**Hand-over note: handling robot for frame shops**

I visited a maker of truck and farm-machine frames. They want a floor-mounted six-axis industrial robot arm that moves frame parts, carries a spot-welding gun and stacks finished parts on pallets. Hoists do this today, and they hold up the line. With two similar customers I expect sales of 200 a year.

What they need:

- **Load:** 165 kg, gripper included. Its centre of mass lies up to 250 mm in front of the tool face and 200 mm off the tool axis.
- **Reach:** 2,750 mm from the upright axis to the wrist centre.
- **Coverage:** conveyors stand on all sides, so the arm must serve a full circle.
- **Speed:** at least 100°/s on the three large axes and 150°/s on the three at the wrist.
- **Repeatability:** ±0.1 mm.
- **Duty:** two shifts a day. Work over the back of the robot is only in passing.
- **Mass:** under 1,400 kg. Their fork truck has to set it in place.
- **Floor:** the fixed foot, sockets included, fits in 800 × 900 mm. The floor plates exist: eight M20 on a 600 mm circle, in four pairs at 45° to the front, 22° between the two of a pair.
- **Tools:** their grippers have ISO 9409-1-125-6-M10 faces.
- **Surroundings:** grinding dust and splashes, IP54.
- **Supply:** 400 V three-phase, from a cabinet that is quoted separately.
- **Safety:** ISO 10218-1. The load must stay up when power fails. An authorised fitter must be able to free one axis at a time with the drives off.
- **Cost:** works cost of the arm, without cabinet, about €30,000. Above that they keep the hoists.

## Design

## What 165 kg at full stretch asks

The load weighs 165 × 9.81 = 1,619 N. With the arm stretched forward, its centre lies up to 2.914 m from the shoulder axis and asks 4,720 N m there. With the arm's own weight the shoulder sees about 10,300 N m with the load at the tool face, an estimate to be tested. At the wrist the lever is √(473² + 200²) = 514 mm, which gives 831 N m.

The shoulder therefore sets the layout. Every kilogram kept off the far end counts twice, in the drive and in the 1,400 kg.

## Where the heavy things sit

| Choice | Taken | Alternative, and why it loses |
|---|---|---|
| Elbow drive | on the elbow axis | At the shoulder with a parallel rod: saves 92 kg × 9.81 × 1.19 m = 1,070 N m, but the linkage cannot pass its straight positions. The direct elbow swings 270°. |
| Shoulder help | gas spring behind the arm | Counterweight: 5,800 N m at 0.5 m needs about 1,180 kg. No help: a reducer of twice the torque. |
| Wrist motors | behind the elbow | At the wrist: 43 kg moves out by about 1.3 m, and adds 550 N m at the shoulder. |
| Waist motor | 160 mm off the axis | On the axis: it blocks the way for the cables. |
| Links | sand castings | Welded boxes: cheap to start, but each needs jigs, long welds and stress relief. At 200 a year the patterns pay back, which the cost aim needs. |

The lower arm is 1,190 mm between axes. The forearm line lies 240 mm above the elbow axis, with 1,205 mm to the wrist centre and 223 mm on to the tool face.

## Carrying half the shoulder's load

A nitrogen spring in a barrel pushes from a bracket on the turret's tail to a fork on the lower arm. Its pin stands 150 mm from the shoulder axis. At 80° forward the spring gives 40.7 kN on a lever of 143 mm, or 5,800 N m. It is longest with the arm 5° back, where it gives no torque.

Its price is an offset. The spring acts 161 mm to the side of the reducer's output face and tips its bearing with 40.7 × 0.161 = 6.6 kN m.

## Six axes, two motors

To hold cost there are only two motor types: 5.5 kW, 35 N m for the large axes and 2.3 kW, 11 N m for the wrist. Shoulder and elbow use the same type of cycloidal reducer, ratio 192.75. Cycloidal units suit the repeatability and take shock. Motor torque below is multiplied by the ratio and an assumed efficiency of 0.8.

| Axis | To hold, N m | Motor gives | Reducer rated | Speed, and motor rpm |
|---|---|---|---|---|
| Waist | none | 4,320 | 3,920 | 125°/s, 3,214 |
| Shoulder | 5,460 (estimate, after the spring) | 5,400 | 4,900 | 115°/s, 3,694 |
| Elbow | 2,820 load, under 1,500 own weight (estimate) | 5,400 | 4,900 | 121°/s, 3,887 |
| Roll | 831 load, about 50 housing | 1,020 | 980 | 180°/s, 3,489 |
| Bend | the same | 950 | 955 | 173°/s, 3,107 |
| Twist | 324 | 800 | 500 | 260°/s, 3,938 |

Each motor has a spring-applied brake. At the shoulder 72 × 192.75 = 13,900 N m holds arm and load even if the gas is lost.

## Three drives down one forearm

The forearm tube is bolted to the elbow housing, and the roll reducer sits at its far end. Three shafts run inside one another: 60/48 mm for roll, 40/32 for bend and 24/18 for twist. Splines at both ends let the wrist come off as one unit. Bevel gears turn the bend and twist drives across, and shims set their mesh.

The tilting housing is carried on both sides, by the bend reducer on the left and a 60 × 85 ball bearing on the right.

At its waist the forearm is 136 mm across with a 9 mm wall. The load bends it there with 1,619 N × 1.10 m = 1,781 N m, or 17 MPa. Stiffness matters more than strength.

Rolling or bending the wrist also turns the shafts of the later axes, so the controller must correct for it. With all three wrist axes at full speed in the worst sense, the twist motor would need 3,938 + 43 + 41 = 4,022 rpm. The controller has to trim that by about half a percent.

## A full circle, and an end to it

A fixed stop would take its own width out of the circle. Instead a dog on the turret swings a pawl on the base 28° to either side against a buffer, just past ±180°. Shoulder and elbow meet polyurethane buffers 2° past each end.

The leads rise through a 78 mm bore in the waist, from a slack loop that takes the half turn each way. A 42 mm conduit carries those of the elbow and wrist motors round the front of the shoulder, inside the lower arm and over the elbow.

## Materials and processes

| Pieces | Material | Process, and what it asks |
|---|---|---|
| Base, turret, shoulder ring, arm, elbow housing, forearm, wrist castings, balancer bracket and eyes | ductile iron | sand-cast, then milled: draft, 2 mm of stock, openings for the cores |
| Spur gears, pinions, wrist shafts, balancer pins | 16MnCr5 | turned, teeth hobbed, hardened at teeth and needle tracks, most ground on their seats: run-out for the hob |
| Drive tubes, spline ends | S355, 42CrMo4 | sawn; turned and hobbed; welded |
| Trunnion, tool flange, balancer rod | 42CrMo4 | turned |
| Cable sleeve, bearing cup, cartridge, gland, pivot cap | C45 | turned |
| Balancer sleeve and barrel | S355 tube | turned, welded together |
| Guide bush, piston | phosphor bronze, cast iron | turned |
| Covers and plates | S235 | laser-cut without tooling; the gear cover is then milled |
| Waist dog, pawl, cartridge shim, washers | S355 | laser-cut; dog drilled, pawl bored |
| Gaskets | NBR | laser-cut |

Motors, reducers, bevel gears, bearings, seals, the gas spring and connectors are bought.

## Keeping dust out and letting a fitter in

Gaskets close the base, O-rings the reducers and motors, and lip seals the shafts. The grease rooms have plugged ports.

The connector plate carries six guarded brake-release buttons, wired to a board behind it. They are dead until a key switch is held turned.

## Assembly and service

1. Base with cable sleeve, bottom cover and waist reducer; then centre gear, turret and waist motor.
2. Shoulder reducer, its motor, shoulder ring and lower arm.
3. Balancer, built aside with its spring empty, then pinned in.
4. Elbow with forearm, built aside and bolted to the arm; the three shafts slide in from the front.
5. Wrist, built and shimmed on the bench, then bolted on. Its motors follow, because the gears must turn freely while the splines engage.
6. Harness and covers. The spring is charged with the arm 5° back.

The wrist motors unscrew from behind, and each buffer is one screw-in piece.

## Check against the note

The model does not yet have the changes called for below: it still has the smaller shoulder reducer and its seat, and the small buffers.

| Target | Verdict |
|---|---|
| 165 kg, 250 mm out and 200 off the axis | Missed as a continuous rating: with the forearm level and the arm about 50° forward, where the spring helps less, it is 5,460 N m against the reducer's 4,900 and the motor's 5,400. At the tool face an estimated 4,990, over the reducer's rating too; to be tested. Before release the shoulder needs a larger reducer, rated for the full load, at a ratio near 210, and a wider seat for it in turret and shoulder ring: the motor then gives 35 × 210 × 0.8 = 5,880 N m and still over 100°/s. That is under a tenth above an estimate, so the arm's weight and the drive's efficiency must be measured before the ratio is fixed. The bend axis is as close: 881 N m against the motor's 950 and the reducer's 955. Its housing and efficiency must be measured too, and if they eat up the 8%, it needs a larger reducer and ratio. |
| Reach 2,750 mm | Met: the arm stops at 80° forward, which gives 350 + 1,190 × sin 80° + 1,229 = 2,751. A lower arm of 1,170 mm would fall 19 mm short; the 20 mm more cost the shoulder about 100 N m. |
| Full circle | Met: ±180° |
| 100 and 150°/s | Met by top speed: lowest 115 and 173. Not shown under full load: at the shoulder 100°/s takes 5,460 × 1.75 / 0.8 = 11.9 kW from a 5.5 kW motor. The elbow takes up to 9.4 kW from the same type, and roll and bend at 150°/s take 2.9 kW each from 2.3 kW motors. The short-time torque of all four at these speeds must be checked, and a stronger motor taken where it falls short. |
| ±0.1 mm | To be tested |
| Two shifts | Gear and bearing life to be tested |
| Under 1,400 kg | 1,200 by estimate, to which the larger shoulder reducer and the new stops add; to be weighed. The turret has pads for fork pockets. |
| Foot 800 × 900 mm | Met: 712 × 810 with sockets |
| Floor plate, tool face | Met: eight holes for M20 on 600 mm, in pairs 22° apart at 45°; six M10 on 125 mm round an 80 mm bore |
| IP54 | To be tested |
| 400 V | Met: both motor types are made for it |
| Load stays up | Met by the brakes, even without gas: shoulder 13,900 N m against about 10,800, elbow 13,900 against 4,320, bend 16 × 107.8 = 1,720 against 881 |
| One axis freed at a time | Met: six buttons, each for one brake; it needs the cabinet's 24 V service supply |
| ISO 10218-1 | Missed at the stops, as below; the rest to be assessed |
| €30,000 | Not costed; quotes for drives and castings must settle it before release. Two motor types, castings and laser-cut plates serve it; a shoulder reducer of its own and the new stops add to it. |

Weak spots, all still open:

- Stretched over the back, the full load asks an estimated 5,680 N m at the tool face, and 6,150 with its centre at the note's limits, more than the motor holds continuously. That is for passing moves only, as the note has it; how long the motor can give it must be worked out from its overload curve.
- The balancer's side load, together with waist acceleration, may take the shoulder reducer's bearing to its limit or past it; to be tested. The larger reducer must be chosen for this load too.
- The buffers are small, 36 × 14 mm, and are replaced after a crash. At full waist speed the load alone brings ½ × 165 × 7.12² = 4,180 J, or 299 kN over 14 mm, which they can't stop. Before release the waist, shoulder and elbow need stops with more travel, which bring the loaded arm to rest from full speed, at the shoulder before the gas spring bottoms; to be tested.

design.py (build123d, millimetres) builds the pieces and their assembly, and ends with product, the parts list, where each made piece names the folder of its shop programs. Its other words: bodies: what moves as one, the first standing still; joins: how the copies of a body hold; joints: a tree, each at 0 in the pose drawn; stops: copies that meet at the end of a range; loops: pins that close a linkage; couples: gears, screws, belts and cables; followers: pushed along until they touch; cables: drawn only; order: each copy with the way it comes from, and how far; show: about six seconds of the product at work; stands: false if it is held, hung or bolted down; mounted: what a wall, door or bench holds; pushed: stays until it is moved on; yearly: how many are made in a year; spec: the ratings, loads, sizes and flows of such a product; drives: what moves each axis; tools: tool points with their payload; tolerances: datums, sizes and fits that matter, by piece. Part 1 of 5:

FILE: design.py
"""Six-axis industrial robot arm: payload 165 kg, reach 2750 mm."""

import math
from dataclasses import dataclass, replace
from functools import cache
from types import SimpleNamespace as Sizes

from build123d import *


# ---------------------------------------------------------------- axes and pose
SHOULDER_AHEAD, SHOULDER_HEIGHT = 350, 755
ARM_LENGTH, FOREARM_RISE, FOREARM_LENGTH, FLANGE_AHEAD = 1190, 240, 1205, 223
LEAN, DIP = 30, 10
ARM_BACK, ARM_FORWARD = 60, 80  # from upright
ELBOW_BACK, ELBOW_DOWN = 120, 150  # from stretched
BEND_RANGE, OVERRUN = 125, 2  # the buffers meet their lugs OVERRUN past each end

ARM = Pos(0, -SHOULDER_AHEAD, SHOULDER_HEIGHT) * Rot(-LEAN, 0, 0)  # z along the lower arm
ELBOW = Pos((ARM * Pos(0, 0, ARM_LENGTH)).position) * Rot(90 + DIP, 0, 0) * Pos(0, FOREARM_RISE, 0)  # z along the forearm, y up
WRIST = ELBOW * Pos(0, 0, FOREARM_LENGTH)

# ---------------------------------------------------------------- shop standards
DRAFT, DEEP_DRAFT, STOCK = 1.5, 1, 2  # castings: degrees, degrees on tall walls, and metal left for the cutter
PLAY, WIDE_PLAY, TIGHT = 0.04, 0.12, 0.02  # taken off a spigot, off some of the widest, and added to a pressed seat
LEAD = 0.8  # chamfer at the mouth of a bore or the end of a spigot
CENTRE_HOLE = 4  # deep, at 60 degrees
FIXTURE_HOLE = 6.6  # for the screws that hold a casting on the machine
GASKET_T, GREASE_PLUG = 0.5, (10, 1, 8)  # DIN 906: thread, pitch, length
NOTCH = (4, 3)  # wide and deep: two notches in line mark an axis's zero
PITCH = {3: 0.5, 4: 0.7, 5: 0.8, 6: 1, 8: 1.25, 10: 1.5, 12: 1.75, 16: 2, 20: 2.5, 24: 3}
CLEARANCE = {3: 3.4, 4: 4.5, 5: 5.5, 6: 6.6, 8: 9, 10: 11, 12: 13.5, 16: 17.5, 20: 22}
HEAD = {3: 5.5, 4: 7, 5: 8.5, 6: 10, 8: 13, 10: 16, 12: 18, 16: 24}  # ISO 4762
COUNTERBORE = {5: 10, 6: 11, 8: 14, 10: 18, 12: 20, 16: 26}
WAYS = {"+X": ((0, 1, 0), (1, 0, 0)), "-X": ((0, -1, 0), (-1, 0, 0)), "+Y": ((-1, 0, 0), (0, 1, 0)),
        "-Y": ((1, 0, 0), (0, -1, 0)), "+Z": ((1, 0, 0), (0, 0, 1)), "-Z": ((1, 0, 0), (0, 0, -1))}


# ---------------------------------------------------------------- planes, patterns and sketches
def on(way, x=0, y=0, z=0):
    """The plane through a point that looks the given way."""
    return Plane((x, y, z), x_dir=WAYS[way][0], z_dir=WAYS[way][1])


def back(plane):
    """The same plane, seen from behind."""
    return Plane(plane.origin, x_dir=plane.x_dir, z_dir=-plane.z_dir)


def shifted(plane, u=0, v=0, w=0, turn=0):
    """A plane moved along its own axes, then turned about its normal."""
    return Plane(plane.location * Pos(u, v, w) * Rot(0, 0, turn))


def polar(radius, angle):
    return radius * math.cos(math.radians(angle)), radius * math.sin(math.radians(angle))


def ring(circle, angles):
    return tuple(polar(circle / 2, angle) for angle in angles)


def evenly(count, start=0):
    return [start + 360 * k / count for k in range(count)]


def in_groups(middles, count, step):
    return [middle + step * (k - (count - 1) / 2) for middle in middles for k in range(count)]


def four(u, v):
    return (u, v), (-u, v), (-u, -v), (u, -v)


def oblong(u0, u1, v0, v1, radius=0):
    return [(u0, v0, radius), (u1, v0, radius), (u1, v1, radius), (u0, v1, radius)]


def corners(points):
    """Each corner (u, v) or (u, v, radius) of a closed outline as the start, middle and end of its rounding."""
    found = []
    for before, here, after in zip(points[-1:] + points[:-1], points, points[1:] + points[:1]):
        tip, radius = Vector(here[:2]), here[2] if len(here) > 2 else 0
        a, b = (Vector(before[:2]) - tip).normalized(), (Vector(after[:2]) - tip).normalized()
        half = math.radians(a.get_angle(b)) / 2
        reach = radius / math.tan(half)
        middle = tip + (a + b).normalized() * radius * (1 / math.sin(half) - 1) if radius else tip
        found.append((tip + a * reach, middle, tip + b * reach))
    return found


def outline(points, at=Plane.XY):
    """A sketch of straight lines and rounded corners."""
    turns, edges = corners(list(points)), []
    for (start, middle, end), following in zip(turns, turns[1:] + turns[:1]):
        if (end - start).length > 1e-6:
            edges.append(Edge.make_three_point_arc(start, middle, end))
        if (following[0] - end).length > 1e-6:
            edges.append(Edge.make_line(end, following[0]))
    return at * Face(Wire(edges))


def flowing(runs, at=Plane.XY):
    """A sketch of smooth curves, one through each run of points, joined by straight lines."""
    edges = []
    for run, following in zip(runs, runs[1:] + runs[:1]):
        if len(run) > 1:
            edges.append(Edge.make_spline([Vector(p) for p in run]) if len(run) > 2 else Edge.make_line(*run))
        edges.append(Edge.make_line(run[-1], following[0]))
    return at * Face(Wire(edges))


def circle(d, at=Plane.XY):
    return at * Face(Wire.make_circle(d / 2))


def half_section(points, at=Plane.XY):
    """The (radius, height) outline of a round body that stands on a plane."""
    return at.location * outline(points, Plane.XZ)


def axis_of(plane):
    return Axis(plane.origin, plane.z_dir)


def spun(points, at=Plane.XY):
    return Solid.revolve(half_section(points, at), 360, axis_of(at))


def rod(d, start, end, at=Plane.XY):
    return Solid.make_cylinder(d / 2, end - start, at.offset(start))


def hoop(outer, inner, start, end, at=Plane.XY):
    return spun(oblong(inner / 2, outer / 2, start, end), at)


def slab(points, start, end, at=Plane.XY):
    return Solid.extrude(outline(points, at.offset(start)), at.z_dir * (end - start))


def lean(height):
    """How far a drafted wall of that height leans."""
    return abs(height) * math.tan(math.radians(DRAFT))


def kidney(circle_d, width, middle, half_angle):
    """A slot along a bolt circle."""
    with BuildSketch() as slot:
        SlotArc(Edge.make_three_point_arc(*ring(circle_d, (middle - half_angle, middle, middle + half_angle))), width)
    return slot.face()


def around(shape, angles):
    return [shape.rotate(Axis.Z, angle) for angle in angles]


def edges_where(part, test):
    return [edge for edge in part.edges() if test(edge @ 0.5, edge)]


# ---------------------------------------------------------------- machined features: each lies on a plane that looks at the tool
@dataclass(frozen=True)
class Holes:
    """Drilled holes. kind: through, blind, tapped, tapped through, reamed or reamed to the end. sink: a counterbore's diameter and depth. rise: metal over the plane. fine: a fine pitch. spare: pitches drilled past a blind thread."""
    at: Plane
    spots: tuple
    d: float
    depth: float
    kind: str = "through"
    sink: tuple = ()
    rise: float = 0
    fine: float = 0
    spare: float = 3

    @property
    def pitch(self):
        return self.fine or PITCH[self.d]

    @property
    def drill(self):
        if "reamed" in self.kind:
            return round(self.d - (0.2 if self.d <= 13 else 0.5), 1)
        return round(self.d - self.pitch + 0.01, 1) if "tapped" in self.kind else self.d

    @property
    def reach(self):
        """How deep the tap or reamer goes."""
        return self.depth + (2 * self.pitch if self.kind == "tapped through" else 0)

    @property
    def drilled(self):
        """How deep the drill's full diameter goes."""
        return self.reach + (self.spare * self.pitch if self.kind == "tapped" else 2 if self.kind == "reamed" else 0)

    def solids(self):
        steps = [self.sink] if self.sink else []
        steps += [(self.d, self.reach)] + [(self.drill, self.drilled)] * (self.drilled > self.reach)
        points, level = [(0, self.rise)], self.rise
        for d, depth in steps:
            points, level = points + [(d / 2, level), (d / 2, -depth)], -depth
        cutter = spun(points + [(0, level - 0.18 * self.drill)])
        return [self.at.location * Pos(spot) * cutter for spot in self.spots]


@dataclass(frozen=True)
class Seat:
    """A faced ring. The cutter takes all that rises over the plane between the two diameters."""
    at: Plane
    outer: float
    inner: float = 0
    rise: float = STOCK + 1

    def solids(self):
        return [hoop(self.outer, self.inner, 0, self.rise, self.at)]


@dataclass(frozen=True)
class Spigot:
    """A pilot of diameter d, and the faced ring round it. cored: the hollow in its top."""
    at: Plane
    d: float
    height: float
    outer: float
    cored: float = 0

    def solids(self):
        r, top = self.d / 2, self.height + STOCK + 1
        return [spun([(r, 0), (self.outer / 2, 0), (self.outer / 2, top), (0, top), (0, self.height), (r - LEAD, self.height), (r, self.height - LEAD)], self.at)]


@dataclass(frozen=True)
class Bore:
    """A bore with a lead-in, opened from a rough hole of diameter cored."""
    at: Plane
    d: float
    depth: float
    cored: float = 0
    lead: float = LEAD
    rise: float = 0

    def solids(self):
        r = self.d / 2
        mouth = [(r + self.lead, 0), (r, -self.lead)] if self.lead else [(r, self.rise)]
        return [spun([(0, self.rise), *mouth, (r, -self.depth), (0, -self.depth)], self.at)]


@dataclass(frozen=True)
class Pad:
    """A faced rectangle; its corners keep the cutter's radius."""
    at: Plane
    length: float
    width: float
    rise: float = STOCK + 1
    corner: float = 10

    def solids(self):
        return [slab(oblong(-self.length / 2, self.length / 2, -self.width / 2, self.width / 2, self.corner), 0, self.rise, self.at)]


@dataclass(frozen=True)
class Kidneys:
    """Pockets along a bolt circle, each for a group of screw heads."""
    at: Plane
    circle: float
    width: float
    middles: tuple
    half_angle: float
    depth: float

    def solids(self):
        return [Solid.extrude(self.at * kidney(self.circle, self.width, middle, self.half_angle), self.at.z_dir * -self.depth) for middle in self.middles]


@dataclass(frozen=True)
class Groove:
    """A circlip's groove in a bore, or a spot face behind a hole, from the plane upward."""
    at: Plane
    d: float
    width: float
    bore: float

    def solids(self):
        return [rod(self.d, 0, self.width, self.at)]


@dataclass(frozen=True)
class Keyseat:
    """A round-ended seat for a parallel key; the plane is its floor, and the key lies along u."""
    at: Plane
    length: float
    width: float
    depth: float

    def solids(self):
        return [slab(oblong(-self.length / 2, self.length / 2, -self.width / 2, self.width / 2, self.width / 2), 0, self.depth + 1, self.at)]


def machine(*features):
    """Cuts the features out of the part that is being built: faces and bores one by one, then all the holes."""
    for feature in features:
        if not isinstance(feature, Holes):
            add(feature.solids(), mode=Mode.SUBTRACT)
    if holes := [solid for feature in features if isinstance(feature, Holes) for solid in feature.solids()]:
        add(holes, mode=Mode.SUBTRACT)


def grease_port(at, wall, spots=((0, 0),)):
    """Tapped for a taper plug, which tightens and seals in its thread and lies flush."""
    return Holes(at, spots, GREASE_PLUG[0], wall + 1, "tapped through", rise=1.5, fine=GREASE_PLUG[1])


def notched_tab(half_width, inner, outer, start, end, at=Plane.XY):
    """A tab along v, with a zero notch in its tip."""
    return slab(oblong(-half_width, half_width, inner, outer, 2), start, end, at) - slab(oblong(-NOTCH[0] / 2, NOTCH[0] / 2, outer - NOTCH[1], outer + 1), start, end, at)


@dataclass(frozen=True)
class Bolts:
    """A pattern of cap screws, class 12.9 at the reducers and 10.9 elsewhere. Each method takes the joint face, as a plane that looks toward the heads."""
    spots: tuple
    size: int
    length: int
    grip: float

    def through(self, joint, thick=0, rise=0):
        """Holes in the clamped piece, counterbored if it is thicker than the grip."""
        sink = (COUNTERBORE[self.size], thick - self.grip) if thick else ()
        return Holes(joint.offset(thick or self.grip), self.spots, CLEARANCE[self.size], (thick or self.grip) + 1, sink=sink, rise=rise)

    def tapped(self, joint, wall=0):
        """Threads in the piece below: blind, or through a wall."""
        return Holes(joint, self.spots, self.size, wall or self.length - self.grip + 1.5 * PITCH[self.size], "tapped through" if wall else "tapped")

    def places(self, joint, frame=Location()):
        return [frame * joint.location * Pos(*spot, self.grip) for spot in self.spots]


@dataclass(frozen=True)
class Turned:
    """A lathe piece along z. outside and inside: (diameter, up to z), from start on. grooves: (diameter, from z, width). edge: the chamfer on each corner."""
    start: float
    outside: tuple
    inside: tuple = ()
    grooves: tuple = ()
    edge: float = 0.5

    @property
    def end(self):
        return self.outside[-1][1]

    def contour(self, steps, way):
        """(radius, z) from start to end along the outside (way 1) or the inside (way -1)."""
        points, z = [], self.start
        for k, (d, to) in enumerate(steps):
            r = d / 2
            for near, there, along in ((k - 1, z, 1), (k + 1, to, -1)):
                step = way * (r - steps[near][0] / 2) if 0 <= near < len(steps) else self.edge
                c = min(self.edge, step) if d and step > 0.2 else 0
                points += [(r - way * c, there), (r, there + along * c)][::along] if c else [(r, there)]
            z = to
        return points

    def section(self):
        points = self.contour(self.outside, 1) + self.contour(self.inside or ((0, self.end),), -1)[::-1]
        face = half_section([p for p, q in zip(points, points[1:] + points[:1]) if math.dist(p, q) > 1e-6])
        for d, z, width in self.grooves:
            outer = next(size for size, to in self.outside if to > z + width / 2)
            inner = next((size for size, to in self.inside if to > z + width / 2), 0)
            face = face - half_section(oblong(d / 2, outer / 2 + 5, z, z + width) if outer - d < d - inner or not inner else oblong(0, d / 2, z, z + width))
        return face


@dataclass(frozen=True)
class Teeth:
    """Involute teeth of 20 degrees between two levels of z, the first one on +x."""
    module: float
    count: int
    start: float = 0
    end: float = 0
    backlash: float = 0.1

    @property
    def tip(self):
        return self.module * (self.count + 2)

    def flank(self, root=1.25, tip=1.0):
        """(radius, half angle of the tooth) at the root, half way up and the tip."""
        pitch, pressure = self.module * self.count / 2, math.radians(20)
        involute = lambda angle: math.tan(angle) - angle
        half = lambda r: (math.pi * self.module / 2 - self.backlash) / 2 / pitch + involute(pressure) - involute(math.acos(min(1, pitch * math.cos(pressure) / r)))
        return [(r, math.degrees(half(r))) for r in (pitch - root * self.module, pitch, pitch + tip * self.module)]

    def gaps(self):
        """The room round the teeth, as a sketch at their lower end."""
        step, flank, edges = 360 / self.count, self.flank(tip=1.05), []
        for angle in evenly(self.count):
            rising, falling = ([polar(r, angle + way * half) for r, half in flank[::-way]] for way in (-1, 1))
            edges += [Edge.make_three_point_arc(*rising), Edge.make_line(rising[2], falling[0]), Edge.make_three_point_arc(*falling),
                      Edge.make_line(falling[2], polar(flank[0][0], angle + step - flank[0][1]))]
        return Pos(0, 0, self.start) * Face(Wire.make_circle(self.tip / 2 + self.module), [Wire(edges)])

    def socket(self):
        """The outline of the internal spline that slides on these teeth."""
        flank = Teeth(self.module, self.count, backlash=-self.backlash).flank(root=1.0, tip=1.2)
        return [polar(r, angle + way * half) for angle in evenly(self.count) for way in (-1, 1) for r, half in flank[::-way]]


def cut_teeth(teeth):
    extrude(teeth.gaps(), teeth.end - teeth.start, dir=(0, 0, 1), mode=Mode.SUBTRACT)


def cut_socket(teeth):
    extrude(outline(teeth.socket(), Plane.XY.offset(teeth.start)), teeth.end - teeth.start, dir=(0, 0, 1), mode=Mode.SUBTRACT)


def keyway(key, bore, start, end):
    """A hub's keyway on +x, for a DIN 6885 key (width, height over the shaft)."""
    return slab(oblong(0, bore / 2 + key[1] + 0.3, -key[0] / 2, key[0] / 2), start, end)


# ================================================================ bought drives
BIG_MOTOR = Sizes(frame=180, flange=18, pilot=114.3, pilot_height=4, shaft=35, shaft_length=79, shoulder=30, key=(10, 3), end_screw=12, corner=58,
                  body=196, step=120, cap=78, length=242, rotor=112, stack=126, plug=38, plug_at=157, box=66, seal=(118, 3),
                  bolts=Bolts(ring(200, evenly(4, 45)), 12, 40, 18))
SMALL_MOTOR = Sizes(frame=130, flange=12, pilot=110, pilot_height=5, shaft=22, shaft_length=55, shoulder=8, key=(6, 2.5), end_screw=8, corner=42,
                    body=172, step=96, cap=70, length=200, rotor=76, stack=104, plug=26, plug_at=146, box=48, seal=(114, 2),
                    bolts=Bolts(ring(145, evenly(4, 45)), 8, 25, 12))
AIR_GAP, BRAKE_WIDTH, BOX_HEIGHT, PLUG_LENGTH = 0.8, 34, 24, 26
RUNNING_GAP = 0.08  # between the parts of a bought unit, across and along


def seal_seat(seal, at):
    """The groove under a plane for an O-ring (bore, cord): it is squeezed by a fifth."""
    bore, cord = seal
    return Seat(at.offset(-0.8 * cord), bore + 2.35 * cord, bore - 0.35 * cord, 0.8 * cord)


def seal_groove(seal, at):
    return seal_seat(seal, at).solids()[0]


def seal_place(seal, at):
    return at.location * Pos(0, 0, -0.4 * seal[1])


def shaft_key(key, d, start, end):
    """A parallel key as it sits in a bought shaft, on +x."""
    return slab(oblong(-key[0] / 2 + PLAY, key[0] / 2 - PLAY, start, end, key[0] / 2 - 0.1), 0, d / 2 + key[1], on("+X"))


def rotor_steps(m, gap=0):
    return ((m.shaft + 8 + gap, m.flange - gap / 2), (m.rotor + 2 * AIR_GAP * bool(gap), m.flange + m.stack + gap / 2), (m.shaft + gap, m.body + 22 + gap))


def make_motor(m):
    """Housing with stator, power box and plug. The flange face is z = 0, and the shaft points to -z."""
    half, notch = m.frame / 2, m.corner
    quarter = [(half - 2, notch - 10, 3), (half - 10, notch, 2), (notch, notch, 9), (notch, half - 10, 2), (notch - 10, half - 2, 3)]
    section = [(u * c - v * s, u * s + v * c, r) for c, s in ((1, 0), (0, 1), (-1, 0), (0, -1)) for u, v, r in quarter]
    side = on("+Y", y=half - 2, z=m.plug_at)
    with BuildPart() as housing:
        extrude(outline(oblong(-half, half, -half, half, 12)), m.flange)
        extrude(outline(section, Plane.XY.offset(m.flange)), m.body - m.flange)
        add(rod(m.pilot - PLAY, -m.pilot_height, 0))
        extrude(outline(oblong(-m.box / 2, m.box / 2, -m.box / 2, m.box / 2, 5), side), BOX_HEIGHT)
        add(rod(m.plug, BOX_HEIGHT, BOX_HEIGHT + PLUG_LENGTH, side))
        revolve(Turned(-m.pilot_height, rotor_steps(m, RUNNING_GAP), edge=0).section(), Axis.Z, mode=Mode.SUBTRACT)
        add([rod(m.rotor, m.body - BRAKE_WIDTH - 8, m.body - 8), seal_groove(m.seal, on("-Z"))], mode=Mode.SUBTRACT)
        machine(m.bolts.through(Plane.XY))
    return housing.part


def rotor_thread(m):
    return Holes(on("-Z", z=-m.shaft_length), ((0, 0),), m.end_screw, 2.5 * m.end_screw, "tapped")


def make_rotor(m):
    with BuildPart() as rotor:
        revolve(Turned(-m.shaft_length, ((m.shaft - 0.01, -m.shoulder), *rotor_steps(m))).section(), Axis.Z)
        add(shaft_key(m.key, m.shaft, 3 - m.shaft_length, -m.shoulder - 3))
        machine(rotor_thread(m))
    return rotor.part


def make_brake(m):
    with BuildPart() as brake:
        revolve(half_section(oblong(m.shaft / 2 + 0.3, m.rotor / 2, m.body - BRAKE_WIDTH - 8, m.body - 8)), Axis.Z)
    return brake.part


def encoder_socket(m):
    return on("+Y", y=m.cap / 2 + PLUG_LENGTH, z=m.length - 15)


def make_encoder(m):
    with BuildPart() as encoder:
        revolve(Turned(m.body, ((m.step, m.body + 12), (m.cap, m.length)), ((m.shaft + 1, m.body + 24), (0, m.length)), edge=3).section(), Axis.Z)
        add(rod(0.7 * m.plug, -PLUG_LENGTH - 6, 0, encoder_socket(m)))
    return encoder.part


# Cycloidal reducers. The output face is z = 0, and the input is toward +z. Each part is a list of (diameter, up to z).
# MAIN is a catalogue size; the other four have their class's torque and the mounting sizes that a robot's maker orders
MAIN = Sizes(case=((284 - PLAY, 78), (325, 96), (284 - PLAY, 115)), case_from=10, seat=96, pilot=284, output=((236, 35), (262, 90), (236, 113)),
             recess=(120, 6), input=((60, 45), (72, 60), (60, 113)), input_from=25, motor=145, ratio=192.75,
             case_bolts=Bolts(ring(305, evenly(16, 11.25)), 12, 40, 18), output_bolts=Bolts(ring(190, evenly(12, 15)), 16, 60, 35),
             case_seal=(286, 2), output_seal=(140, 3))
WAIST = Sizes(case=((464, 78), (390 - 2 * WIDE_PLAY, 83)), case_from=12, seat=78, pilot=390, output=((384, 10), (368, 36), (378, 60), (368, 81)),
              spigot=(300, 5), input=((150, 30), (166, 50), (150, 81)), input_from=-12, bore=100, ratio=35.6, pocket=(54, 203), pocket_floor=45,
              case_bolts=Bolts(ring(432, evenly(16)), 12, 55, 33), case_seal=(398, 3), output_seal=(308, 3),
              output_bolts=Bolts(ring(344, [*in_groups([323], 3, 16), *in_groups([140.5], 9, 18.5)]), 16, 60, 35), gear_bolts=Bolts(ring(132, evenly(6)), 8, 25, 12))
ROLL = Sizes(case=((198, 42), (238, 60), (180 - PLAY, 84)), case_from=8, seat=60, pilot=180, output=((180, 7), (160, 25), (170, 60), (160, 82)),
             spigot=(100, 4), input=((75, 30), (84, 50), (75, 120)), input_from=-2, bore=62, ratio=59,
             case_bolts=Bolts(ring(216, in_groups(evenly(4, 45), 5, 9.5)), 8, 25, 9.5), output_bolts=Bolts(ring(130, evenly(10, 18)), 10, 100, 82),
             case_seal=(186, 3), output_seal=(148, 3))
BEND = Sizes(case=((166 - PLAY, 20), (198, 34), (166 - PLAY, 70)), case_from=4, seat=34, pilot=166, output=((146, 30), (154, 50), (146, 68)),
             recess=(60, 5), input=((28, 35), (40, 50), (28, 76), (20 - 0.01, 105)), input_from=25, ratio=41,
             case_bolts=Bolts(ring(182, evenly(12, 15)), 8, 30, 14), output_bolts=Bolts(ring(104, in_groups(evenly(3, 90), 4, 22)), 10, 30, 13),
             case_seal=(167.5, 2), output_seal=(70, 3))
TWIST = Sizes(case=((166, 48), (132 - PLAY, 63)), case_from=4, seat=48, pilot=132, output=((116, 20), (124, 40), (116, 50)),
              recess=(60, 5), input=((28, 25), (40, 40), (28, 51), (20 - 0.01, 69)), input_from=15, ratio=31,
              case_bolts=Bolts(ring(150, in_groups((90, 270), 5, 22.5)), 8, 50, 38), output_bolts=Bolts(ring(84, in_groups(evenly(3, 90), 3, 22)), 8, 25, 10),
              case_seal=(134, 2), output_seal=(102, 2))
INPUT_KEY, INPUT_SCREW, ROLL_OUTPUT_SEAL = (6, 2.5), 6, (75, 90, 8)  # a lip seal's sizes are its shaft, its bore and its width


def room_for(steps, start):
    """The room that a part of a reducer turns in."""
    sizes = [d for d, _ in steps]
    ends = [z + RUNNING_GAP / 2 * (1 if d > following else -1) for (d, z), following in zip(steps, sizes[1:])] + [steps[-1][1] + 40]
    return Turned(start, tuple(zip([d + RUNNING_GAP for d in sizes], ends)), edge=0).section()


def reducer_case(unit, *holes):
    with BuildPart() as case:
        revolve(Turned(unit.case_from, unit.case, edge=LEAD).section(), Axis.Z)
        revolve(room_for(unit.output, -1), Axis.Z, mode=Mode.SUBTRACT)
        add(seal_groove(unit.case_seal, Plane.XY.offset(unit.seat)), mode=Mode.SUBTRACT)
        machine(*holes)
    return case.part


def case_holes(unit):
    return unit.case_bolts.through(on("-Z", z=unit.seat))


def make_main_case():
    return reducer_case(MAIN, case_holes(MAIN))


def make_bend_case():
    return reducer_case(BEND, case_holes(BEND))


def make_roll_case():
    flange = ROLL.seat - ROLL.case[0][1]
    jack_holes = Holes(on("-Z", z=ROLL.case[0][1]), ring(216, evenly(4)), 10, flange - 6, "blind")
    pin_hole = Holes(jack_holes.at, ring(216, (189,)), 6, flange - 6, "blind")
    return reducer_case(ROLL, ROLL.case_bolts.through(on("-Z", z=ROLL.seat), flange), jack_holes, pin_hole)


def make_twist_case():
    """Its screws go on through the gear cover."""
    bolts = replace(TWIST.case_bolts, grip=TWIST.case_bolts.grip - GEAR_COVER_T)
    with BuildPart() as case:
        add(reducer_case(TWIST, bolts.through(on("-Z", z=TWIST.seat), TWIST.seat - TWIST.case_from)))
        add(notched_tab(14, 81, 96, 26, TWIST.seat - 1))
    return case.part


def output_holes(unit):
    return unit.output_bolts.through(Plane.XY) if unit is ROLL else unit.output_bolts.tapped(on("-Z"))


def make_reducer_output(unit):
    """Hollow reducers have a spigot on the output, and the others a recess."""
    hollow = hasattr(unit, "spigot")
    shape = Turned(-unit.spigot[1], ((unit.spigot[0] - PLAY, 0), *unit.output)) if hollow else Turned(0, unit.output)
    with BuildPart() as output:
        revolve(shape.section(), Axis.Z)
        revolve(room_for(unit.input, -10 if hollow else unit.input_from - 2), Axis.Z, mode=Mode.SUBTRACT)
        if not hollow:
            machine(Bore(on("-Z"), *unit.recess))
        if unit is ROLL:
            machine(Bore(on("-Z", z=-unit.spigot[1]), ROLL_OUTPUT_SEAL[1], unit.spigot[1] + ROLL_OUTPUT_SEAL[2]))
        add(seal_groove(unit.output_seal, on("-Z")), mode=Mode.SUBTRACT)
        machine(output_holes(unit))
    return output.part


def make_main_input():
    """The input gear of the shoulder and elbow reducers, bored for the motor's shaft."""
    floor = MAIN.motor - BIG_MOTOR.shaft_length - 2
    with BuildPart() as gear:
        revolve(Turned(MAIN.input_from, MAIN.input, ((0, floor), (BIG_MOTOR.shaft + 0.02, MAIN.input[-1][1]))).section(), Axis.Z)
        add(keyway(BIG_MOTOR.key, BIG_MOTOR.shaft, floor, MAIN.input[-1][1]), mode=Mode.SUBTRACT)
    return gear.part


def input_thread(unit):
    return Holes(Plane.XY.offset(unit.input[-1][1]), ((0, 0),), INPUT_SCREW, 17, "tapped")


def keyseat(key, d, z, depth, turn=0):
    """The seat for a key (width, height, length) in a shaft along z."""
    return Keyseat(Plane(Rot(0, 0, turn) * Plane((d / 2 - depth, 0, z), x_dir=(0, 0, 1), z_dir=(1, 0, 0)).location), key[2], key[0], depth)


WHEEL_KEY = (6, 6, 25)  # DIN 6885; it goes in after the bevel wheel's shim
WHEEL_KEYSEAT = keyseat(WHEEL_KEY, 20, (BEND.input[-2][1] + BEND.input[-1][1]) / 2, WHEEL_KEY[1] - INPUT_KEY[1])


def make_bend_input():
    with BuildPart() as shaft:
        revolve(Turned(BEND.input_from, BEND.input).section(), Axis.Z)
        machine(WHEEL_KEYSEAT, input_thread(BEND))
    return shaft.part


def make_twist_input():
    with BuildPart() as shaft:
        revolve(Turned(TWIST.input_from, TWIST.input).section(), Axis.Z)
        add(shaft_key(INPUT_KEY, TWIST.input[-1][0], TWIST.input[-2][1] + 2, TWIST.input[-1][1] - 2))
        machine(input_thread(TWIST))
    return shaft.part


# ================================================================ base
BASE_TOP, BASE_DECK, FOOT_D, FOOT_UNDER, FOOT_TOP = 232, 222, 712, 4, 25
BASE_SKIN = [(0, FOOT_UNDER), (FOOT_D / 2, FOOT_UNDER), (FOOT_D / 2 - 1, FOOT_TOP, 6), (256, FOOT_TOP + 1, 10), (251, 180, 20), (235, 222, 6), (234, BASE_TOP + STOCK),
             (188, BASE_TOP + STOCK), (186, BASE_DECK, 6), (0, BASE_DECK)]
BASE_ROOM = [(0, -10), (228, -10), (223, 166, 20), (212, 188, 8), (192, 192, 10), (180, 204, 10), (0, 204)]
RIB_SIDE = [(200, FOOT_UNDER), (350, FOOT_UNDER), (308, 186, 56), (236, 226), (200, 226)]
RIB_PLAN = [(190, -52), (380, -75), (380, 75), (190, 52)]
RIB_ROOM = [(200, -30), (345, -44), (345, 44), (200, 30)]
RIB_ROOM_SIDE = [(258, -10), (330, -10), (290, 160, 14), (263, 160, 8)]  # open to the floor only
RIB_ANGLES = (0, 180, 270)
BOX_WIDTH, BOX_BACK, BOX_TOP, BOX_WALL, BOX_WINDOW = 276, 420, 229, 18, (212, 160)
CONNECTOR_FACE = on("+Y", y=BOX_BACK, z=118)
PLATE_BOLTS = Bolts((*four(119, 92), (0, 92), (0, -92)), 6, 16, 4.5)
ANCHORS = ring(600, in_groups(evenly(4, 45), 2, 22))  # eight M20
ANCHOR_HOLES = Holes(on("+Z", z=FOOT_TOP + 2), ANCHORS, CLEARANCE[20], 29, sink=(40, 4))
FOOT_PAD, FOOT_PAD_AT = 146, 204
WAIST_UNIT = on("-Z", z=BASE_TOP + WAIST.seat)
SLEEVE_FACE, SLEEVE_D, SLEEVE_BORE, SLEEVE_FLANGE = on("-Z", z=200), 90, 78, 128
SLEEVE_BOLTS = Bolts(ring(112, evenly(4, 45)), 6, 16, 7)
BASE_PORTS = grease_port(on("-Z", z=BASE_ROOM[-1][1]), 19, ring(300, evenly(8, 22.5)))  # they hold the casting on the machine, and drain the waist's grease room
BOTTOM_FACE, BOTTOM_D, BOTTOM_T, BOTTOM_CLAMP_AT = on("-Z", z=10), 490, 3, (0, -190)  # a cover on a gasket closes the base from below
BOTTOM_BOLTS = Bolts(ring(474, evenly(16, 11.25)), 5, 16, BOTTOM_T + GASKET_T)
# The waist's stop: the dog swings a pawl against one of two buffers, just past 180 degrees either way
PAWL_SEAT, PAWL, PAWL_SWING = on("+Z", 0, 385, 250), Sizes(width=30, length=130, eye=48, boss=56, lug=(55, 115, 40, 282), buffer_at=93), 28
PAWL_SCREW = Sizes(shoulder=20, length=20.2, head=(30, 14), thread=16, stud=22)  # ISO 7379
BUFFER = (36, 14, 8, 16)  # diameter, height, thread, stud
WAIST_BUFFERS = tuple(Plane(PAWL_SEAT.location * Rot(0, 0, way * PAWL_SWING) * Pos(way * (PAWL.width / 2 + BUFFER[1]), -PAWL.buffer_at, 10) * Rot(0, -way * (90 - DRAFT), 0)) for way in (1, -1))
WAIST_GAUGE = (-70, 345)  # a pin through the turret and into the left lug sets the waist's zero


def buffer_seat(at):
    return Holes(at, ((0, 0),), BUFFER[2], BUFFER[3] + 2, "tapped")


BASE_UNDER = [*(Pad(on("-Z", u, v), FOOT_PAD + 6, FOOT_PAD + 6) for u, v in four(FOOT_PAD_AT, FOOT_PAD_AT)), Seat(SLEEVE_FACE, 142, 70), Seat(BOTTOM_FACE, BOTTOM_D + 4, 450, 12)]
BASE_TOPSIDE = [Seat(on("+Z", z=BASE_TOP), 474, 370), Bore(on("+Z", z=BASE_TOP), WAIST.pilot, 6, 378), Bore(on("+Z", z=BASE_DECK), SLEEVE_D, 23, 84, 0, 1),
                WAIST.case_bolts.tapped(on("+Z", z=BASE_TOP)), Seat(PAWL_SEAT, PAWL.boss + 8), Holes(PAWL_SEAT, ((0, 0),), PAWL_SCREW.thread, PAWL_SCREW.stud + 2 * PITCH[PAWL_SCREW.thread], "tapped"),
                Holes(on("+Z", z=PAWL.lug[3]), (WAIST_GAUGE,), 8, 12, "reamed")]
BASE_DRILLED = [BASE_PORTS, SLEEVE_BOLTS.tapped(SLEEVE_FACE), PLATE_BOLTS.tapped(CONNECTOR_FACE), BOTTOM_BOLTS.tapped(BOTTOM_FACE), *map(buffer_seat, WAIST_BUFFERS)]


@cache
def base_rib():
    with BuildPart() as rib:
        revolve(half_section(RIB_SIDE), Axis.Z)
        extrude(outline(RIB_PLAN), BASE_TOP, taper=DRAFT + 1, mode=Mode.INTERSECT)
        fillet(edges_where(rib, lambda p, e: abs(p.Y) > 40 and p.X > 240 and p.Z > 20), 14)
    return rib.solid()


@cache
def base_skin():
    with BuildPart() as base:
        revolve(half_section(BASE_SKIN), Axis.Z)
        add(around(base_rib(), RIB_ANGLES))
        box = [(-BOX_WIDTH / 2, FOOT_UNDER), (BOX_WIDTH / 2, FOOT_UNDER), (BOX_WIDTH / 2 - lean(BOX_TOP), BOX_TOP, 12), (lean(BOX_TOP) - BOX_WIDTH / 2, BOX_TOP, 12)]
        add(slab(box, 0, BOX_BACK - 150, on("-Y", y=BOX_BACK)) - rod(420, 100, BASE_TOP))
        pad = slab(oblong(FOOT_PAD_AT - FOOT_PAD / 2, FOOT_PAD_AT + FOOT_PAD / 2, FOOT_PAD_AT - FOOT_PAD / 2, FOOT_PAD_AT + FOOT_PAD / 2, 20), -STOCK, FOOT_UNDER)
        add(around(pad & rod(FOOT_D - 12, -STOCK, FOOT_UNDER), evenly(4)))
        near, far, thick, top = PAWL.lug
        foot, face = BOX_TOP - PAWL_SEAT.origin.Z - 1, PAWL.width / 2 + BUFFER[1] - lean(WAIST_BUFFERS[0].origin.Z - BOX_TOP + 1)
        for way in (1, -1):
            extrude(outline(oblong(*sorted((way * face, way * (face + thick))), -far, -near, 5), shifted(PAWL_SEAT, w=foot, turn=way * PAWL_SWING)), top - BOX_TOP + 1, taper=DRAFT)
        revolve(half_section([(0, foot), (PAWL.boss / 2 + 1, foot), (PAWL.boss / 2, STOCK), (0, STOCK)], PAWL_SEAT), axis_of(PAWL_SEAT))
    return base.solid()


@cache
def base_room():
    """What the core leaves hollow: the body, the ribs, the connector box and the way for the cable sleeve."""
    wide, high = (size / 2 for size in BOX_WINDOW)
    with BuildPart() as room:
        revolve(half_section(BASE_ROOM), Axis.Z)
        add(around(slab(RIB_ROOM_SIDE, -60, 60, on("-Y")) & slab(RIB_ROOM, -10, BASE_TOP), RIB_ANGLES))
        add(rod(2 * RIB_ROOM_SIDE[1][0], -12, -9))
        extrude(outline(oblong(BOX_WALL - BOX_WIDTH / 2, BOX_WIDTH / 2 - BOX_WALL, -96, 93, 14), CONNECTOR_FACE.offset(-20)), -150)
        extrude(outline(oblong(-wide, wide, -high, high - 4, 12), CONNECTOR_FACE.offset(1)), -240)
        revolve(half_section([(42, SLEEVE_FACE.origin.Z - STOCK), (68, SLEEVE_FACE.origin.Z - STOCK, 3), (74, 208), (42, 208)]), Axis.Z, mode=Mode.SUBTRACT)
        add(rod(84, 190, BASE_DECK + 1))
    return room.part


@cache
def base_casting():
    with BuildPart() as base:
        add(base_skin())
        add(base_room(), mode=Mode.SUBTRACT)
    return base.solid()


def make_base():
    with BuildPart() as base:
        add(base_casting())
        machine(*BASE_UNDER, *BASE_TOPSIDE, ANCHOR_HOLES, *BASE_DRILLED)
    return base.part


# ================================================================ turret
TURRET_FACE, SKIRT_UNDER, BOWL_FLOOR, SKIRT_WALL = BASE_TOP + WAIST.seat, 314, 334, 15
SKIRT_PLAN = [(48, -460, 16), (63, -337, 190), (251, -193, 260), (330, 35, 270), (165, 237, 270), (-130, 292, 16), (-228, 280, 16), (-242, -88, 400), (-73, -349, 310), (-58, -460, 16)]
BOWL_PLAN = [(70, -290), (173, -240, 330), (353, 9, 250), (142, 226, 240), (-130, 276, 8), (-212, 265, 8), (-229, -121, 430), (-98, -274)]
RIM = Plane((0, 0, 420), z_dir=(0.08, 0.30, 1))  # the skirt's rim rises toward the front
UPRIGHT_LEFT, UPRIGHT_RIGHT, UPRIGHT_R, HUB_D = -60, 50, 178, 336
UPRIGHT_MIDDLE = (UPRIGHT_LEFT + UPRIGHT_RIGHT) / 2
NOSE = [(-296, 300), (-452, 500), (-517, 582)]
UPRIGHT_SIDE = [(-120, 330), (-320, 330), NOSE[1], (*NOSE[2], 30), (-SHOULDER_AHEAD - UPRIGHT_R, SHOULDER_HEIGHT + UPRIGHT_R, UPRIGHT_R - 3), (-SHOULDER_AHEAD + UPRIGHT_R, SHOULDER_HEIGHT + UPRIGHT_R, UPRIGHT_R - 3), (-165, 520, 200)]
UPRIGHT_ROOM = [(-206, 336, 10), (-303, 336, 14), (-498, 586, 20), (-503, 720), (-187, 720), (-182, 520), (-162, 372, 10)]
UPRIGHT_RIB = Sizes(root=(45, -162), splay=37, thick=26, back=16, length=135, top=570)  # two ribs tie the upright's rear corners to the gear dome's wall
RIB_ROOTS = tuple(shifted(on("+Z", UPRIGHT_MIDDLE + way * UPRIGHT_RIB.root[0], UPRIGHT_RIB.root[1], BOWL_FLOOR), turn=-way * UPRIGHT_RIB.splay) for way in (1, -1))
NOSE_WINDOW = Plane((UPRIGHT_MIDDLE, -400, 434), x_dir=(1, 0, 0), z_dir=(0, -0.79, -0.61)), (80, 128)
NOSE_LEDGE, CONDUIT_REST = [(-500, 566), (-522, 574, 3), (-523, 586, 3), (-500, 590)], (-96, -50, -432, -310, 504, 530)
SKIRT_PAD = shifted(on("+Z", -150, -230, SKIRT_UNDER), turn=-57)
SHOULDER_OUTPUT = -127
SHOULDER_UNIT = on("+X", SHOULDER_OUTPUT, -SHOULDER_AHEAD, SHOULDER_HEIGHT)
GEAR_CENTRES, WAIST_MOTOR_ANGLE, WAIST_MOTOR_FACE, DECK_TOP = 160, 20, 425, 390
WAIST_MOTOR = on("+Z", *polar(GEAR_CENTRES, WAIST_MOTOR_ANGLE), WAIST_MOTOR_FACE)
GEAR_DOME = [(0, TURRET_FACE - STOCK), (192, TURRET_FACE - STOCK), (194, 316), (192, 347, 4), (155, 347, 3), (154, DECK_TOP, 12), (74, DECK_TOP, 8), (72, DECK_TOP + 12, 3), (0, DECK_TOP + 12)]
GEAR_ROOM = [(0, 300), (140, 300), (140, 374, 8), (50, 374, 3), (50, DECK_TOP + 12), (64, DECK_TOP + 12), (64, 440), (0, 440)]
SLEEVE_SEAL = (SLEEVE_D, 110, 12)
TAIL = (-343, -82, 248, 362, BOWL_FLOOR - 1, 372)
TAIL_BEAM = [(-220, 272), (-222, 36), (-120, 36), (-66, 120, 30), (-66, 272)]  # it leads the balancer's thrust into the waist flange
TAIL_RIB = [(240, SKIRT_UNDER + 2), (325, SKIRT_UNDER + 2, 6), (TAIL[3] - 12, TAIL[4] + 1), (240, TAIL[4] + 1)]
GAUGE_EAR = 342  # the top of the ear for the gauge pin
BALANCER_X, BALANCER_PIVOT = -288, (305, 530)
BRACKET_FOOT, BRACKET_SOLE = on("+Z", -213, BALANCER_PIVOT[0], TAIL[5]), (250, 110)
BRACKET_BOLTS = Bolts(tuple((u, v) for u in (-105, -69, 103) for v in (-36, 36)), 16, 45, 15)
BRACKET_DOWELS = ((-87, 0), (103, 0))
DOWELS = {"bracket": (12, 45), "forearm": (8, 28), "cover": (6, 18)}  # ISO 2338; the second of a pair is a diamond pin
LIFTING_PADS = (on("-X", -256, 130, 324), on("+X", 318, 20, 324)), (200, 48)  # for the fork pockets that ship the robot
LIFTING_SPOTS = tuple((u, 0) for u in (-72, -24, 24, 72))
DOG_FACE = on("-Y", y=-268, z=299)
DOG_BOLTS = Bolts(((-26, 0), (0, 0), (26, 0)), 12, 25, 9)  # class 12.9: the drive's peak puts 30 kN on an outer one, half of what shears it
LUG_X, LUG_TURN = (-140, -78), ARM_FORWARD + OVERRUN  # the stop lug of the shoulder ring lies level when it meets the front buffer
LUG_SIDE = [(150, 50), (212, 50, 3), (214, 0, 3), (160, -40), (140, -30)]
LUG_SLOPE = math.degrees(math.atan2(-LUG_SIDE[3][1], LUG_SIDE[2][0] - LUG_SIDE[3][0]))
LUG_PLANE = shifted(on("+X", -96), turn=180 - LUG_TURN)
LUG_FACES = ((Plane(LUG_PLANE.location * Pos(191, 50, 0) * Rot(-90, 0, 0)), ARM_FORWARD + OVERRUN),
             (Plane(LUG_PLANE.location * Pos(LUG_SIDE[2][:2]) * Rot(0, 0, LUG_SLOPE) * Pos(-22, 0, 0) * Rot(90, 0, 0)), -ARM_BACK - OVERRUN))
SHOULDER_BUFFERS = tuple(back(Plane(Pos(0, -SHOULDER_AHEAD, SHOULDER_HEIGHT) * Rot(angle, 0, 0) * face.location).offset(BUFFER[1])) for face, angle in LUG_FACES)
STOP_REACH, STOP_T = 20, 42  # a buffer's block: how far it reaches out past the stud, and its thickness
STOP_FOOT = [(STOP_REACH, -STOP_T), (STOP_REACH, 95), (-60, 20), (-140, -STOP_T)]  # it seats the rear block on the upright's rim, beside the lug's way
STOP_FOOT_FACE = Plane((LUG_X[1] + 6, SHOULDER_BUFFERS[1].origin.Y, SHOULDER_BUFFERS[1].origin.Z), x_dir=SHOULDER_BUFFERS[1].x_dir, z_dir=(1, 0, 0))
RECESS_D, MOTOR_RECESS_D = 330, 256
HARNESS_FACE, HARNESS_SPACER = shifted(on("+Z", z=DECK_TOP), turn=WAIST_MOTOR_ANGLE), (12, 6.4, 38)  # the plate that holds the leads over the cable sleeve
HARNESS_BOLTS = Bolts(((-63, 75), (-63, -75)), 6, 50, HARNESS_SPACER[2] + 4)
POST_FACE, POST_LENGTH, POST_STUD, CLAMP_SCREW = shifted(on("+X", UPRIGHT_RIGHT, -300, 568), turn=106), 76, 16, 8  # it carries the conduit's first clamp
EARTH_BOLT, TURRET_EARTH = Bolts(((0, 0),), 6, 8, 0.7), on("+Z", -122, 10, DECK_TOP)


def reducer_room(at, mouth):
    """The cored room for a shoulder or elbow reducer, and the way through to its motor."""
    ledge, floor, wall = MAIN.seat - STOCK, MAIN.case[-1][1] + 3, MAIN.motor + STOCK + 1
    return spun([(0, mouth - 30), (RECESS_D / 2 + 1, mouth - 30), (RECESS_D / 2 + 1, ledge, 2), (MAIN.pilot / 2 - 3, ledge), (MAIN.pilot / 2 - 3, floor, 3), (54, floor), (54, wall), (0, wall)], at)


def reducer_side(at):
    seat = back(at.offset(MAIN.seat))
    return [Seat(seat, RECESS_D - 1, MAIN.pilot - 12), Bore(seat, MAIN.pilot, MAIN.case[-1][1] - MAIN.seat + 1, MAIN.pilot - 6), MAIN.case_bolts.tapped(seat)]


def motor_side(at, m, seat_d, wall):
    """The threads open into the grease room, so the motor's screws go in with thread sealant."""
    return [Seat(at, seat_d, m.pilot - 16), Bore(at, m.pilot, wall + 1, m.pilot - 7), m.bolts.tapped(at, wall + 1)]


def dowel_holes(name, at, spots):
    """Reamed for half of a dowel's length."""
    d, length = DOWELS[name]
    return Holes(at, tuple(spots), d, length / 2 + 1, "reamed")


TURRET_PORTS = (on("+Z", -40, 104, DECK_TOP), on("+Z", -104, -40, DECK_TOP)), (shifted(SHOULDER_UNIT, 0, 114, MAIN.motor), shifted(SHOULDER_UNIT, 0, -114, MAIN.motor))
TURRET_UNDER = [Seat(on("-Z", z=TURRET_FACE), 392, 274), Bore(on("-Z", z=TURRET_FACE), WAIST.spigot[0], WAIST.spigot[1] + 1, 280)]
TURRET_TOPSIDE = [*motor_side(shifted(WAIST_MOTOR, turn=-90), BIG_MOTOR, 262, 28), Bore(on("+Z", z=DECK_TOP + 12), SLEEVE_SEAL[1], SLEEVE_SEAL[2], 100),
                  Pad(BRACKET_FOOT, BRACKET_SOLE[0] + 20, BRACKET_SOLE[1] + 14), dowel_holes("bracket", BRACKET_FOOT, BRACKET_DOWELS), BRACKET_BOLTS.tapped(BRACKET_FOOT, TAIL[5] - SKIRT_UNDER),
                  Holes(on("+Z", z=TURRET_FACE + WAIST.output_bolts.grip), WAIST.output_bolts.spots, CLEARANCE[16], WAIST.output_bolts.grip + 1, sink=(28, 0), rise=TAIL[5] + STOCK + 1 - TURRET_FACE - WAIST.output_bolts.grip)]
TURRET_LEFT = reducer_side(SHOULDER_UNIT)
TURRET_FIXTURE = Holes(back(SHOULDER_UNIT.offset(MAIN.seat)), MAIN.case_bolts.spots[::2], FIXTURE_HOLE, UPRIGHT_RIGHT - SHOULDER_OUTPUT - MAIN.seat + 1, rise=STOCK + 1)
TURRET_RIGHT = [*motor_side(SHOULDER_UNIT.offset(MAIN.motor), BIG_MOTOR, MOTOR_RECESS_D, 28), Pad(LIFTING_PADS[0][1], LIFTING_PADS[1][0] + 10, LIFTING_PADS[1][1] + 10)]
TURRET_DRILLED = [*(Holes(pad, LIFTING_SPOTS, 10, 15, "tapped") for pad in LIFTING_PADS[0]), DOG_BOLTS.tapped(DOG_FACE), *map(buffer_seat, SHOULDER_BUFFERS),
                  HARNESS_BOLTS.tapped(HARNESS_FACE), Holes(POST_FACE, ((0, 0),), CLAMP_SCREW, POST_STUD, "tapped through"), EARTH_BOLT.tapped(TURRET_EARTH),
                  Holes(on("+Z", z=GAUGE_EAR), (WAIST_GAUGE,), 8, GAUGE_EAR - SKIRT_UNDER, "reamed"),
                  *(grease_port(at, 18) for at in TURRET_PORTS[0]), *(grease_port(at, 29) for at in TURRET_PORTS[1])]


def zero_mark(at):
    """A boss with the notch by which an axis is set to zero."""
    return slab(oblong(-9, 9, -22, 22, 8.9), -6, 8, at) - slab(oblong(-12, 12, -NOTCH[0] / 2, NOTCH[0] / 2), 3, 9, at)


@cache
def skirt():
    with BuildPart() as wall:
        extrude(outline(SKIRT_PLAN, Plane.XY.offset(SKIRT_UNDER)), 300, dir=(0, 0, 1), taper=DEEP_DRAFT)
        split(bisect_by=RIM, keep=Keep.BOTTOM)
        fillet(wall.faces().filter_by(RIM)[0].edges(), 7)
        fillet(wall.edges().group_by(Axis.Z)[0], 12)
        extrude(outline([NOSE[0], NOSE[1], (-540, 610), (-540, NOSE[0][1])], on("+X", -200)), 400, dir=(1, 0, 0), mode=Mode.SUBTRACT)
        extrude(outline(BOWL_PLAN[::-1], Plane.XY.offset(BOWL_FLOOR + 240)), 240, taper=DEEP_DRAFT, mode=Mode.SUBTRACT)
    return wall.solid()

@cache
def upright():
    with BuildPart() as post:
        extrude(outline(UPRIGHT_SIDE, on("+X", UPRIGHT_MIDDLE)), UPRIGHT_RIGHT - UPRIGHT_MIDDLE, both=True, taper=DEEP_DRAFT)
        fillet(edges_where(post, lambda p, e: (p.X < UPRIGHT_LEFT + 0.1 or p.X > UPRIGHT_RIGHT - 0.1) and p.Z > 340), 7)
    return post.solid()


@cache
def upright_rib():
    """It stands on z = 0, and its back falls along y to the gear dome's deck."""
    half, length, top, toe = UPRIGHT_RIB.thick / 2, UPRIGHT_RIB.length, UPRIGHT_RIB.top - BOWL_FLOOR, DECK_TOP - BOWL_FLOOR
    slope = Plane((0, 0, top), z_dir=(0, top - toe, length))
    with BuildPart() as rib:
        extrude(outline(oblong(-half, half, -UPRIGHT_RIB.back, length + half)), top + 2 * UPRIGHT_RIB.back, taper=DEEP_DRAFT)
        split(bisect_by=slope, keep=Keep.BOTTOM)
        fillet(edges_where(rib, lambda p, e: p.Y > 0 and p.Z > 1), 6)
    return rib.solid()


@cache
def gear_room():
    """Round the waist's centre gear and pinion, with the ways to the cable sleeve's seal and to the motor."""
    with BuildPart() as room:
        revolve(half_section(GEAR_ROOM), Axis.Z)
        revolve(half_section([(0, 322 - WAIST_MOTOR_FACE), (38, 322 - WAIST_MOTOR_FACE, 6), (39, -36), (52.5, -36), (53.7, 9), (0, 9)], WAIST_MOTOR), axis_of(WAIST_MOTOR))
    return room.solid()


@cache
def upright_room(reach=15):
    """The hollow of the upright, and its two openings; the nose window goes on by the reach."""
    window, (wide, long) = NOSE_WINDOW
    with BuildPart() as room:
        extrude(outline(UPRIGHT_ROOM, on("+X", UPRIGHT_MIDDLE)), UPRIGHT_RIGHT - UPRIGHT_MIDDLE - SKIRT_WALL, both=True, taper=DEEP_DRAFT)
        add(rod(2 * UPRIGHT_R + 4, 0, 200, SHOULDER_UNIT), mode=Mode.SUBTRACT)
        extrude(outline(oblong(-wide / 2 + 1, wide / 2 - 1, -long / 2, long / 2, 34), window.offset(-35)), 35 + reach)
        extrude(outline(oblong(-wide / 2 + 6, wide / 2 - 6, -50, 50, 30), on("+Y", UPRIGHT_MIDDLE, -220, 480)), 100)  # core hole
    return room.solid()


@cache
def turret_casting():
    pad_length, pad_height = LIFTING_PADS[1]
    left, right = LIFTING_PADS[0]
    with BuildPart() as turret:
        add(skirt())
        add(upright())
        revolve(half_section(GEAR_DOME), Axis.Z)
        add([root * upright_rib() for root in RIB_ROOTS])
        add([rod(104, BOWL_FLOOR - WAIST_MOTOR_FACE - 10, -20, WAIST_MOTOR), spun([(0, -58), (54, -58), (76, -28, 10), (112, -26, 4), (114, STOCK), (0, STOCK)], WAIST_MOTOR) & slab(oblong(-96, 96, -96, 96, 20), -60, 9, WAIST_MOTOR)])
        extrude(outline(oblong(*TAIL[:4], 10), Plane.XY.offset(TAIL[4])), TAIL[5] + STOCK - TAIL[4], taper=DRAFT)
        extrude(outline(TAIL_RIB, on("+X", -250)), 250 + TAIL[1] - 4, dir=(1, 0, 0))
        extrude(outline(TAIL_BEAM, Plane.XY.offset(SKIRT_UNDER + 6)), TAIL[5] + STOCK - SKIRT_UNDER - 6, dir=(0, 0, 1), taper=DRAFT)
        add([slab(oblong(-pad_length / 2, pad_length / 2, -pad_height / 2, pad_height / 2, 4), -depth, stock, pad) for pad, depth, stock in ((left, 34, 0), (right, 60, STOCK))])
        add(slab(oblong(-42, 42, -14, 26, 3), -31, 0, DOG_FACE))
        add(slab(oblong(TAIL[1] - 18, WAIST_GAUGE[0] + 13, WAIST_GAUGE[1] - 13, WAIST_GAUGE[1] + 13, 8), SKIRT_UNDER + 2, GAUGE_EAR))
        stops = [slab(oblong(-46, STOP_REACH, -38 + 18 * way, 38 + 18 * way, 5), -STOP_T, 0, at) for at, way in zip(SHOULDER_BUFFERS, (1, -1))]
        stops.append(slab(STOP_FOOT, 0, UPRIGHT_MIDDLE - STOP_FOOT_FACE.origin.X, STOP_FOOT_FACE))
        add([stop - rod(HUB_D + 8, -20, UPRIGHT_LEFT - SHOULDER_OUTPUT, SHOULDER_UNIT) for stop in stops])
        extrude(outline(NOSE_LEDGE, on("+X", UPRIGHT_LEFT + 7)), UPRIGHT_RIGHT - UPRIGHT_LEFT - 14, dir=(1, 0, 0))
        add([slab(oblong(*CONDUIT_REST[:4], 8), *CONDUIT_REST[4:]), slab(oblong(-62, 62, 4, 34, 8), -8, 14, SKIRT_PAD)])
        add(zero_mark(on("-Y", -36, -SHOULDER_AHEAD - UPRIGHT_R + 2, SHOULDER_HEIGHT)))
        add([gear_room(), upright_room()], mode=Mode.SUBTRACT)
        add(reducer_room(SHOULDER_UNIT, UPRIGHT_LEFT - SHOULDER_OUTPUT), mode=Mode.SUBTRACT)
        add(spun([(0, STOCK), (MOTOR_RECESS_D / 2 + 4, STOCK, 4), (MOTOR_RECESS_D / 2 + 6, 40), (0, 40)], SHOULDER_UNIT.offset(MAIN.motor)), mode=Mode.SUBTRACT)
    return turret.solid()


def make_turret():
    with BuildPart() as turret:
        add(turret_casting())
        machine(*TURRET_UNDER, *TURRET_TOPSIDE, *TURRET_LEFT, *TURRET_RIGHT, *TURRET_DRILLED)
        machine(TURRET_FIXTURE)
    return turret.part


# ================================================================ lower arm: x across, y to the rear, z from the shoulder to the elbow
HUB_OUTER, HUB_FACE, ARM_WALL = -251, -182, 15
ARM_HALF_WIDTH = [(160, -10), (148, 170), (116, 420), (100, 660), (118, 930), (150, ARM_LENGTH)]
ARM_OUTSIDE = [(-366, -60), (-370, 60), (-376, 220), (-383, 450), (-385, 680), (-378, 900), (-352, 1150), (-320, 1380)]
ARM_INSIDE = [(-186, -60), (-184, 200), (-185, 400), (-202, 640), (-216, 850), (-225, 1050), (-227, 1380)]
ARM_MOUTH = [(0, 857, 40), (182, ARM_LENGTH + 120, 118), (-182, ARM_LENGTH + 120, 118)]
CRANK, DEAD_CENTRE = 150, 5
CRANK_ANGLE = math.degrees(math.atan2(SHOULDER_HEIGHT - BALANCER_PIVOT[1], SHOULDER_AHEAD + BALANCER_PIVOT[0])) - DEAD_CENTRE
PIN_AHEAD, PIN_UP = polar(CRANK, CRANK_ANGLE)
PIN_D, FORK_CORED, FORK_D, FORK_FACE, FORK_GAP, PIN_TIP = 40, 35, 124, -376, 74, -229
FORK = on("-X", FORK_FACE, -PIN_AHEAD, PIN_UP)
ARM_NOTCH = [(-200, -80), (-200, PIN_UP), (-54, PIN_UP - 20), (16, 110, 80), (24, 264, 50), (200, 334), (200, -80)]
ROOT_FACE = HUB_OUTER + 1
ARM_ROOT = [(HUB_FACE + 20, 0), (ROOT_FACE, 0), (ROOT_FACE, 200, 300), (-198, 480), (HUB_FACE + 20, 480)]  # the inner wall thickens toward the hub, where the beam is open
ARCH_CROWN, ARCH_SLOPE, ARCH = (0, 250), 32, (136, 300, 260)  # wide, deep and long: the balancer's barrel enters it when the arm leans right back
ARCH_PLANE = Plane(Pos(BALANCER_X, *ARCH_CROWN) * Rot(ARCH_SLOPE, 0, 0) * on("+Y").location)
FORK_SLOT = [(-49, 23, 48), (-49, -40), (-70, -80), (240, -80), (240, 265)]  # about the pin
ELBOW_OUTPUT, BOSS_D = -196, 236
ARM_HUB, ARM_BOSS = on("+X", HUB_FACE), on("+X", ELBOW_OUTPUT, z=ARM_LENGTH)
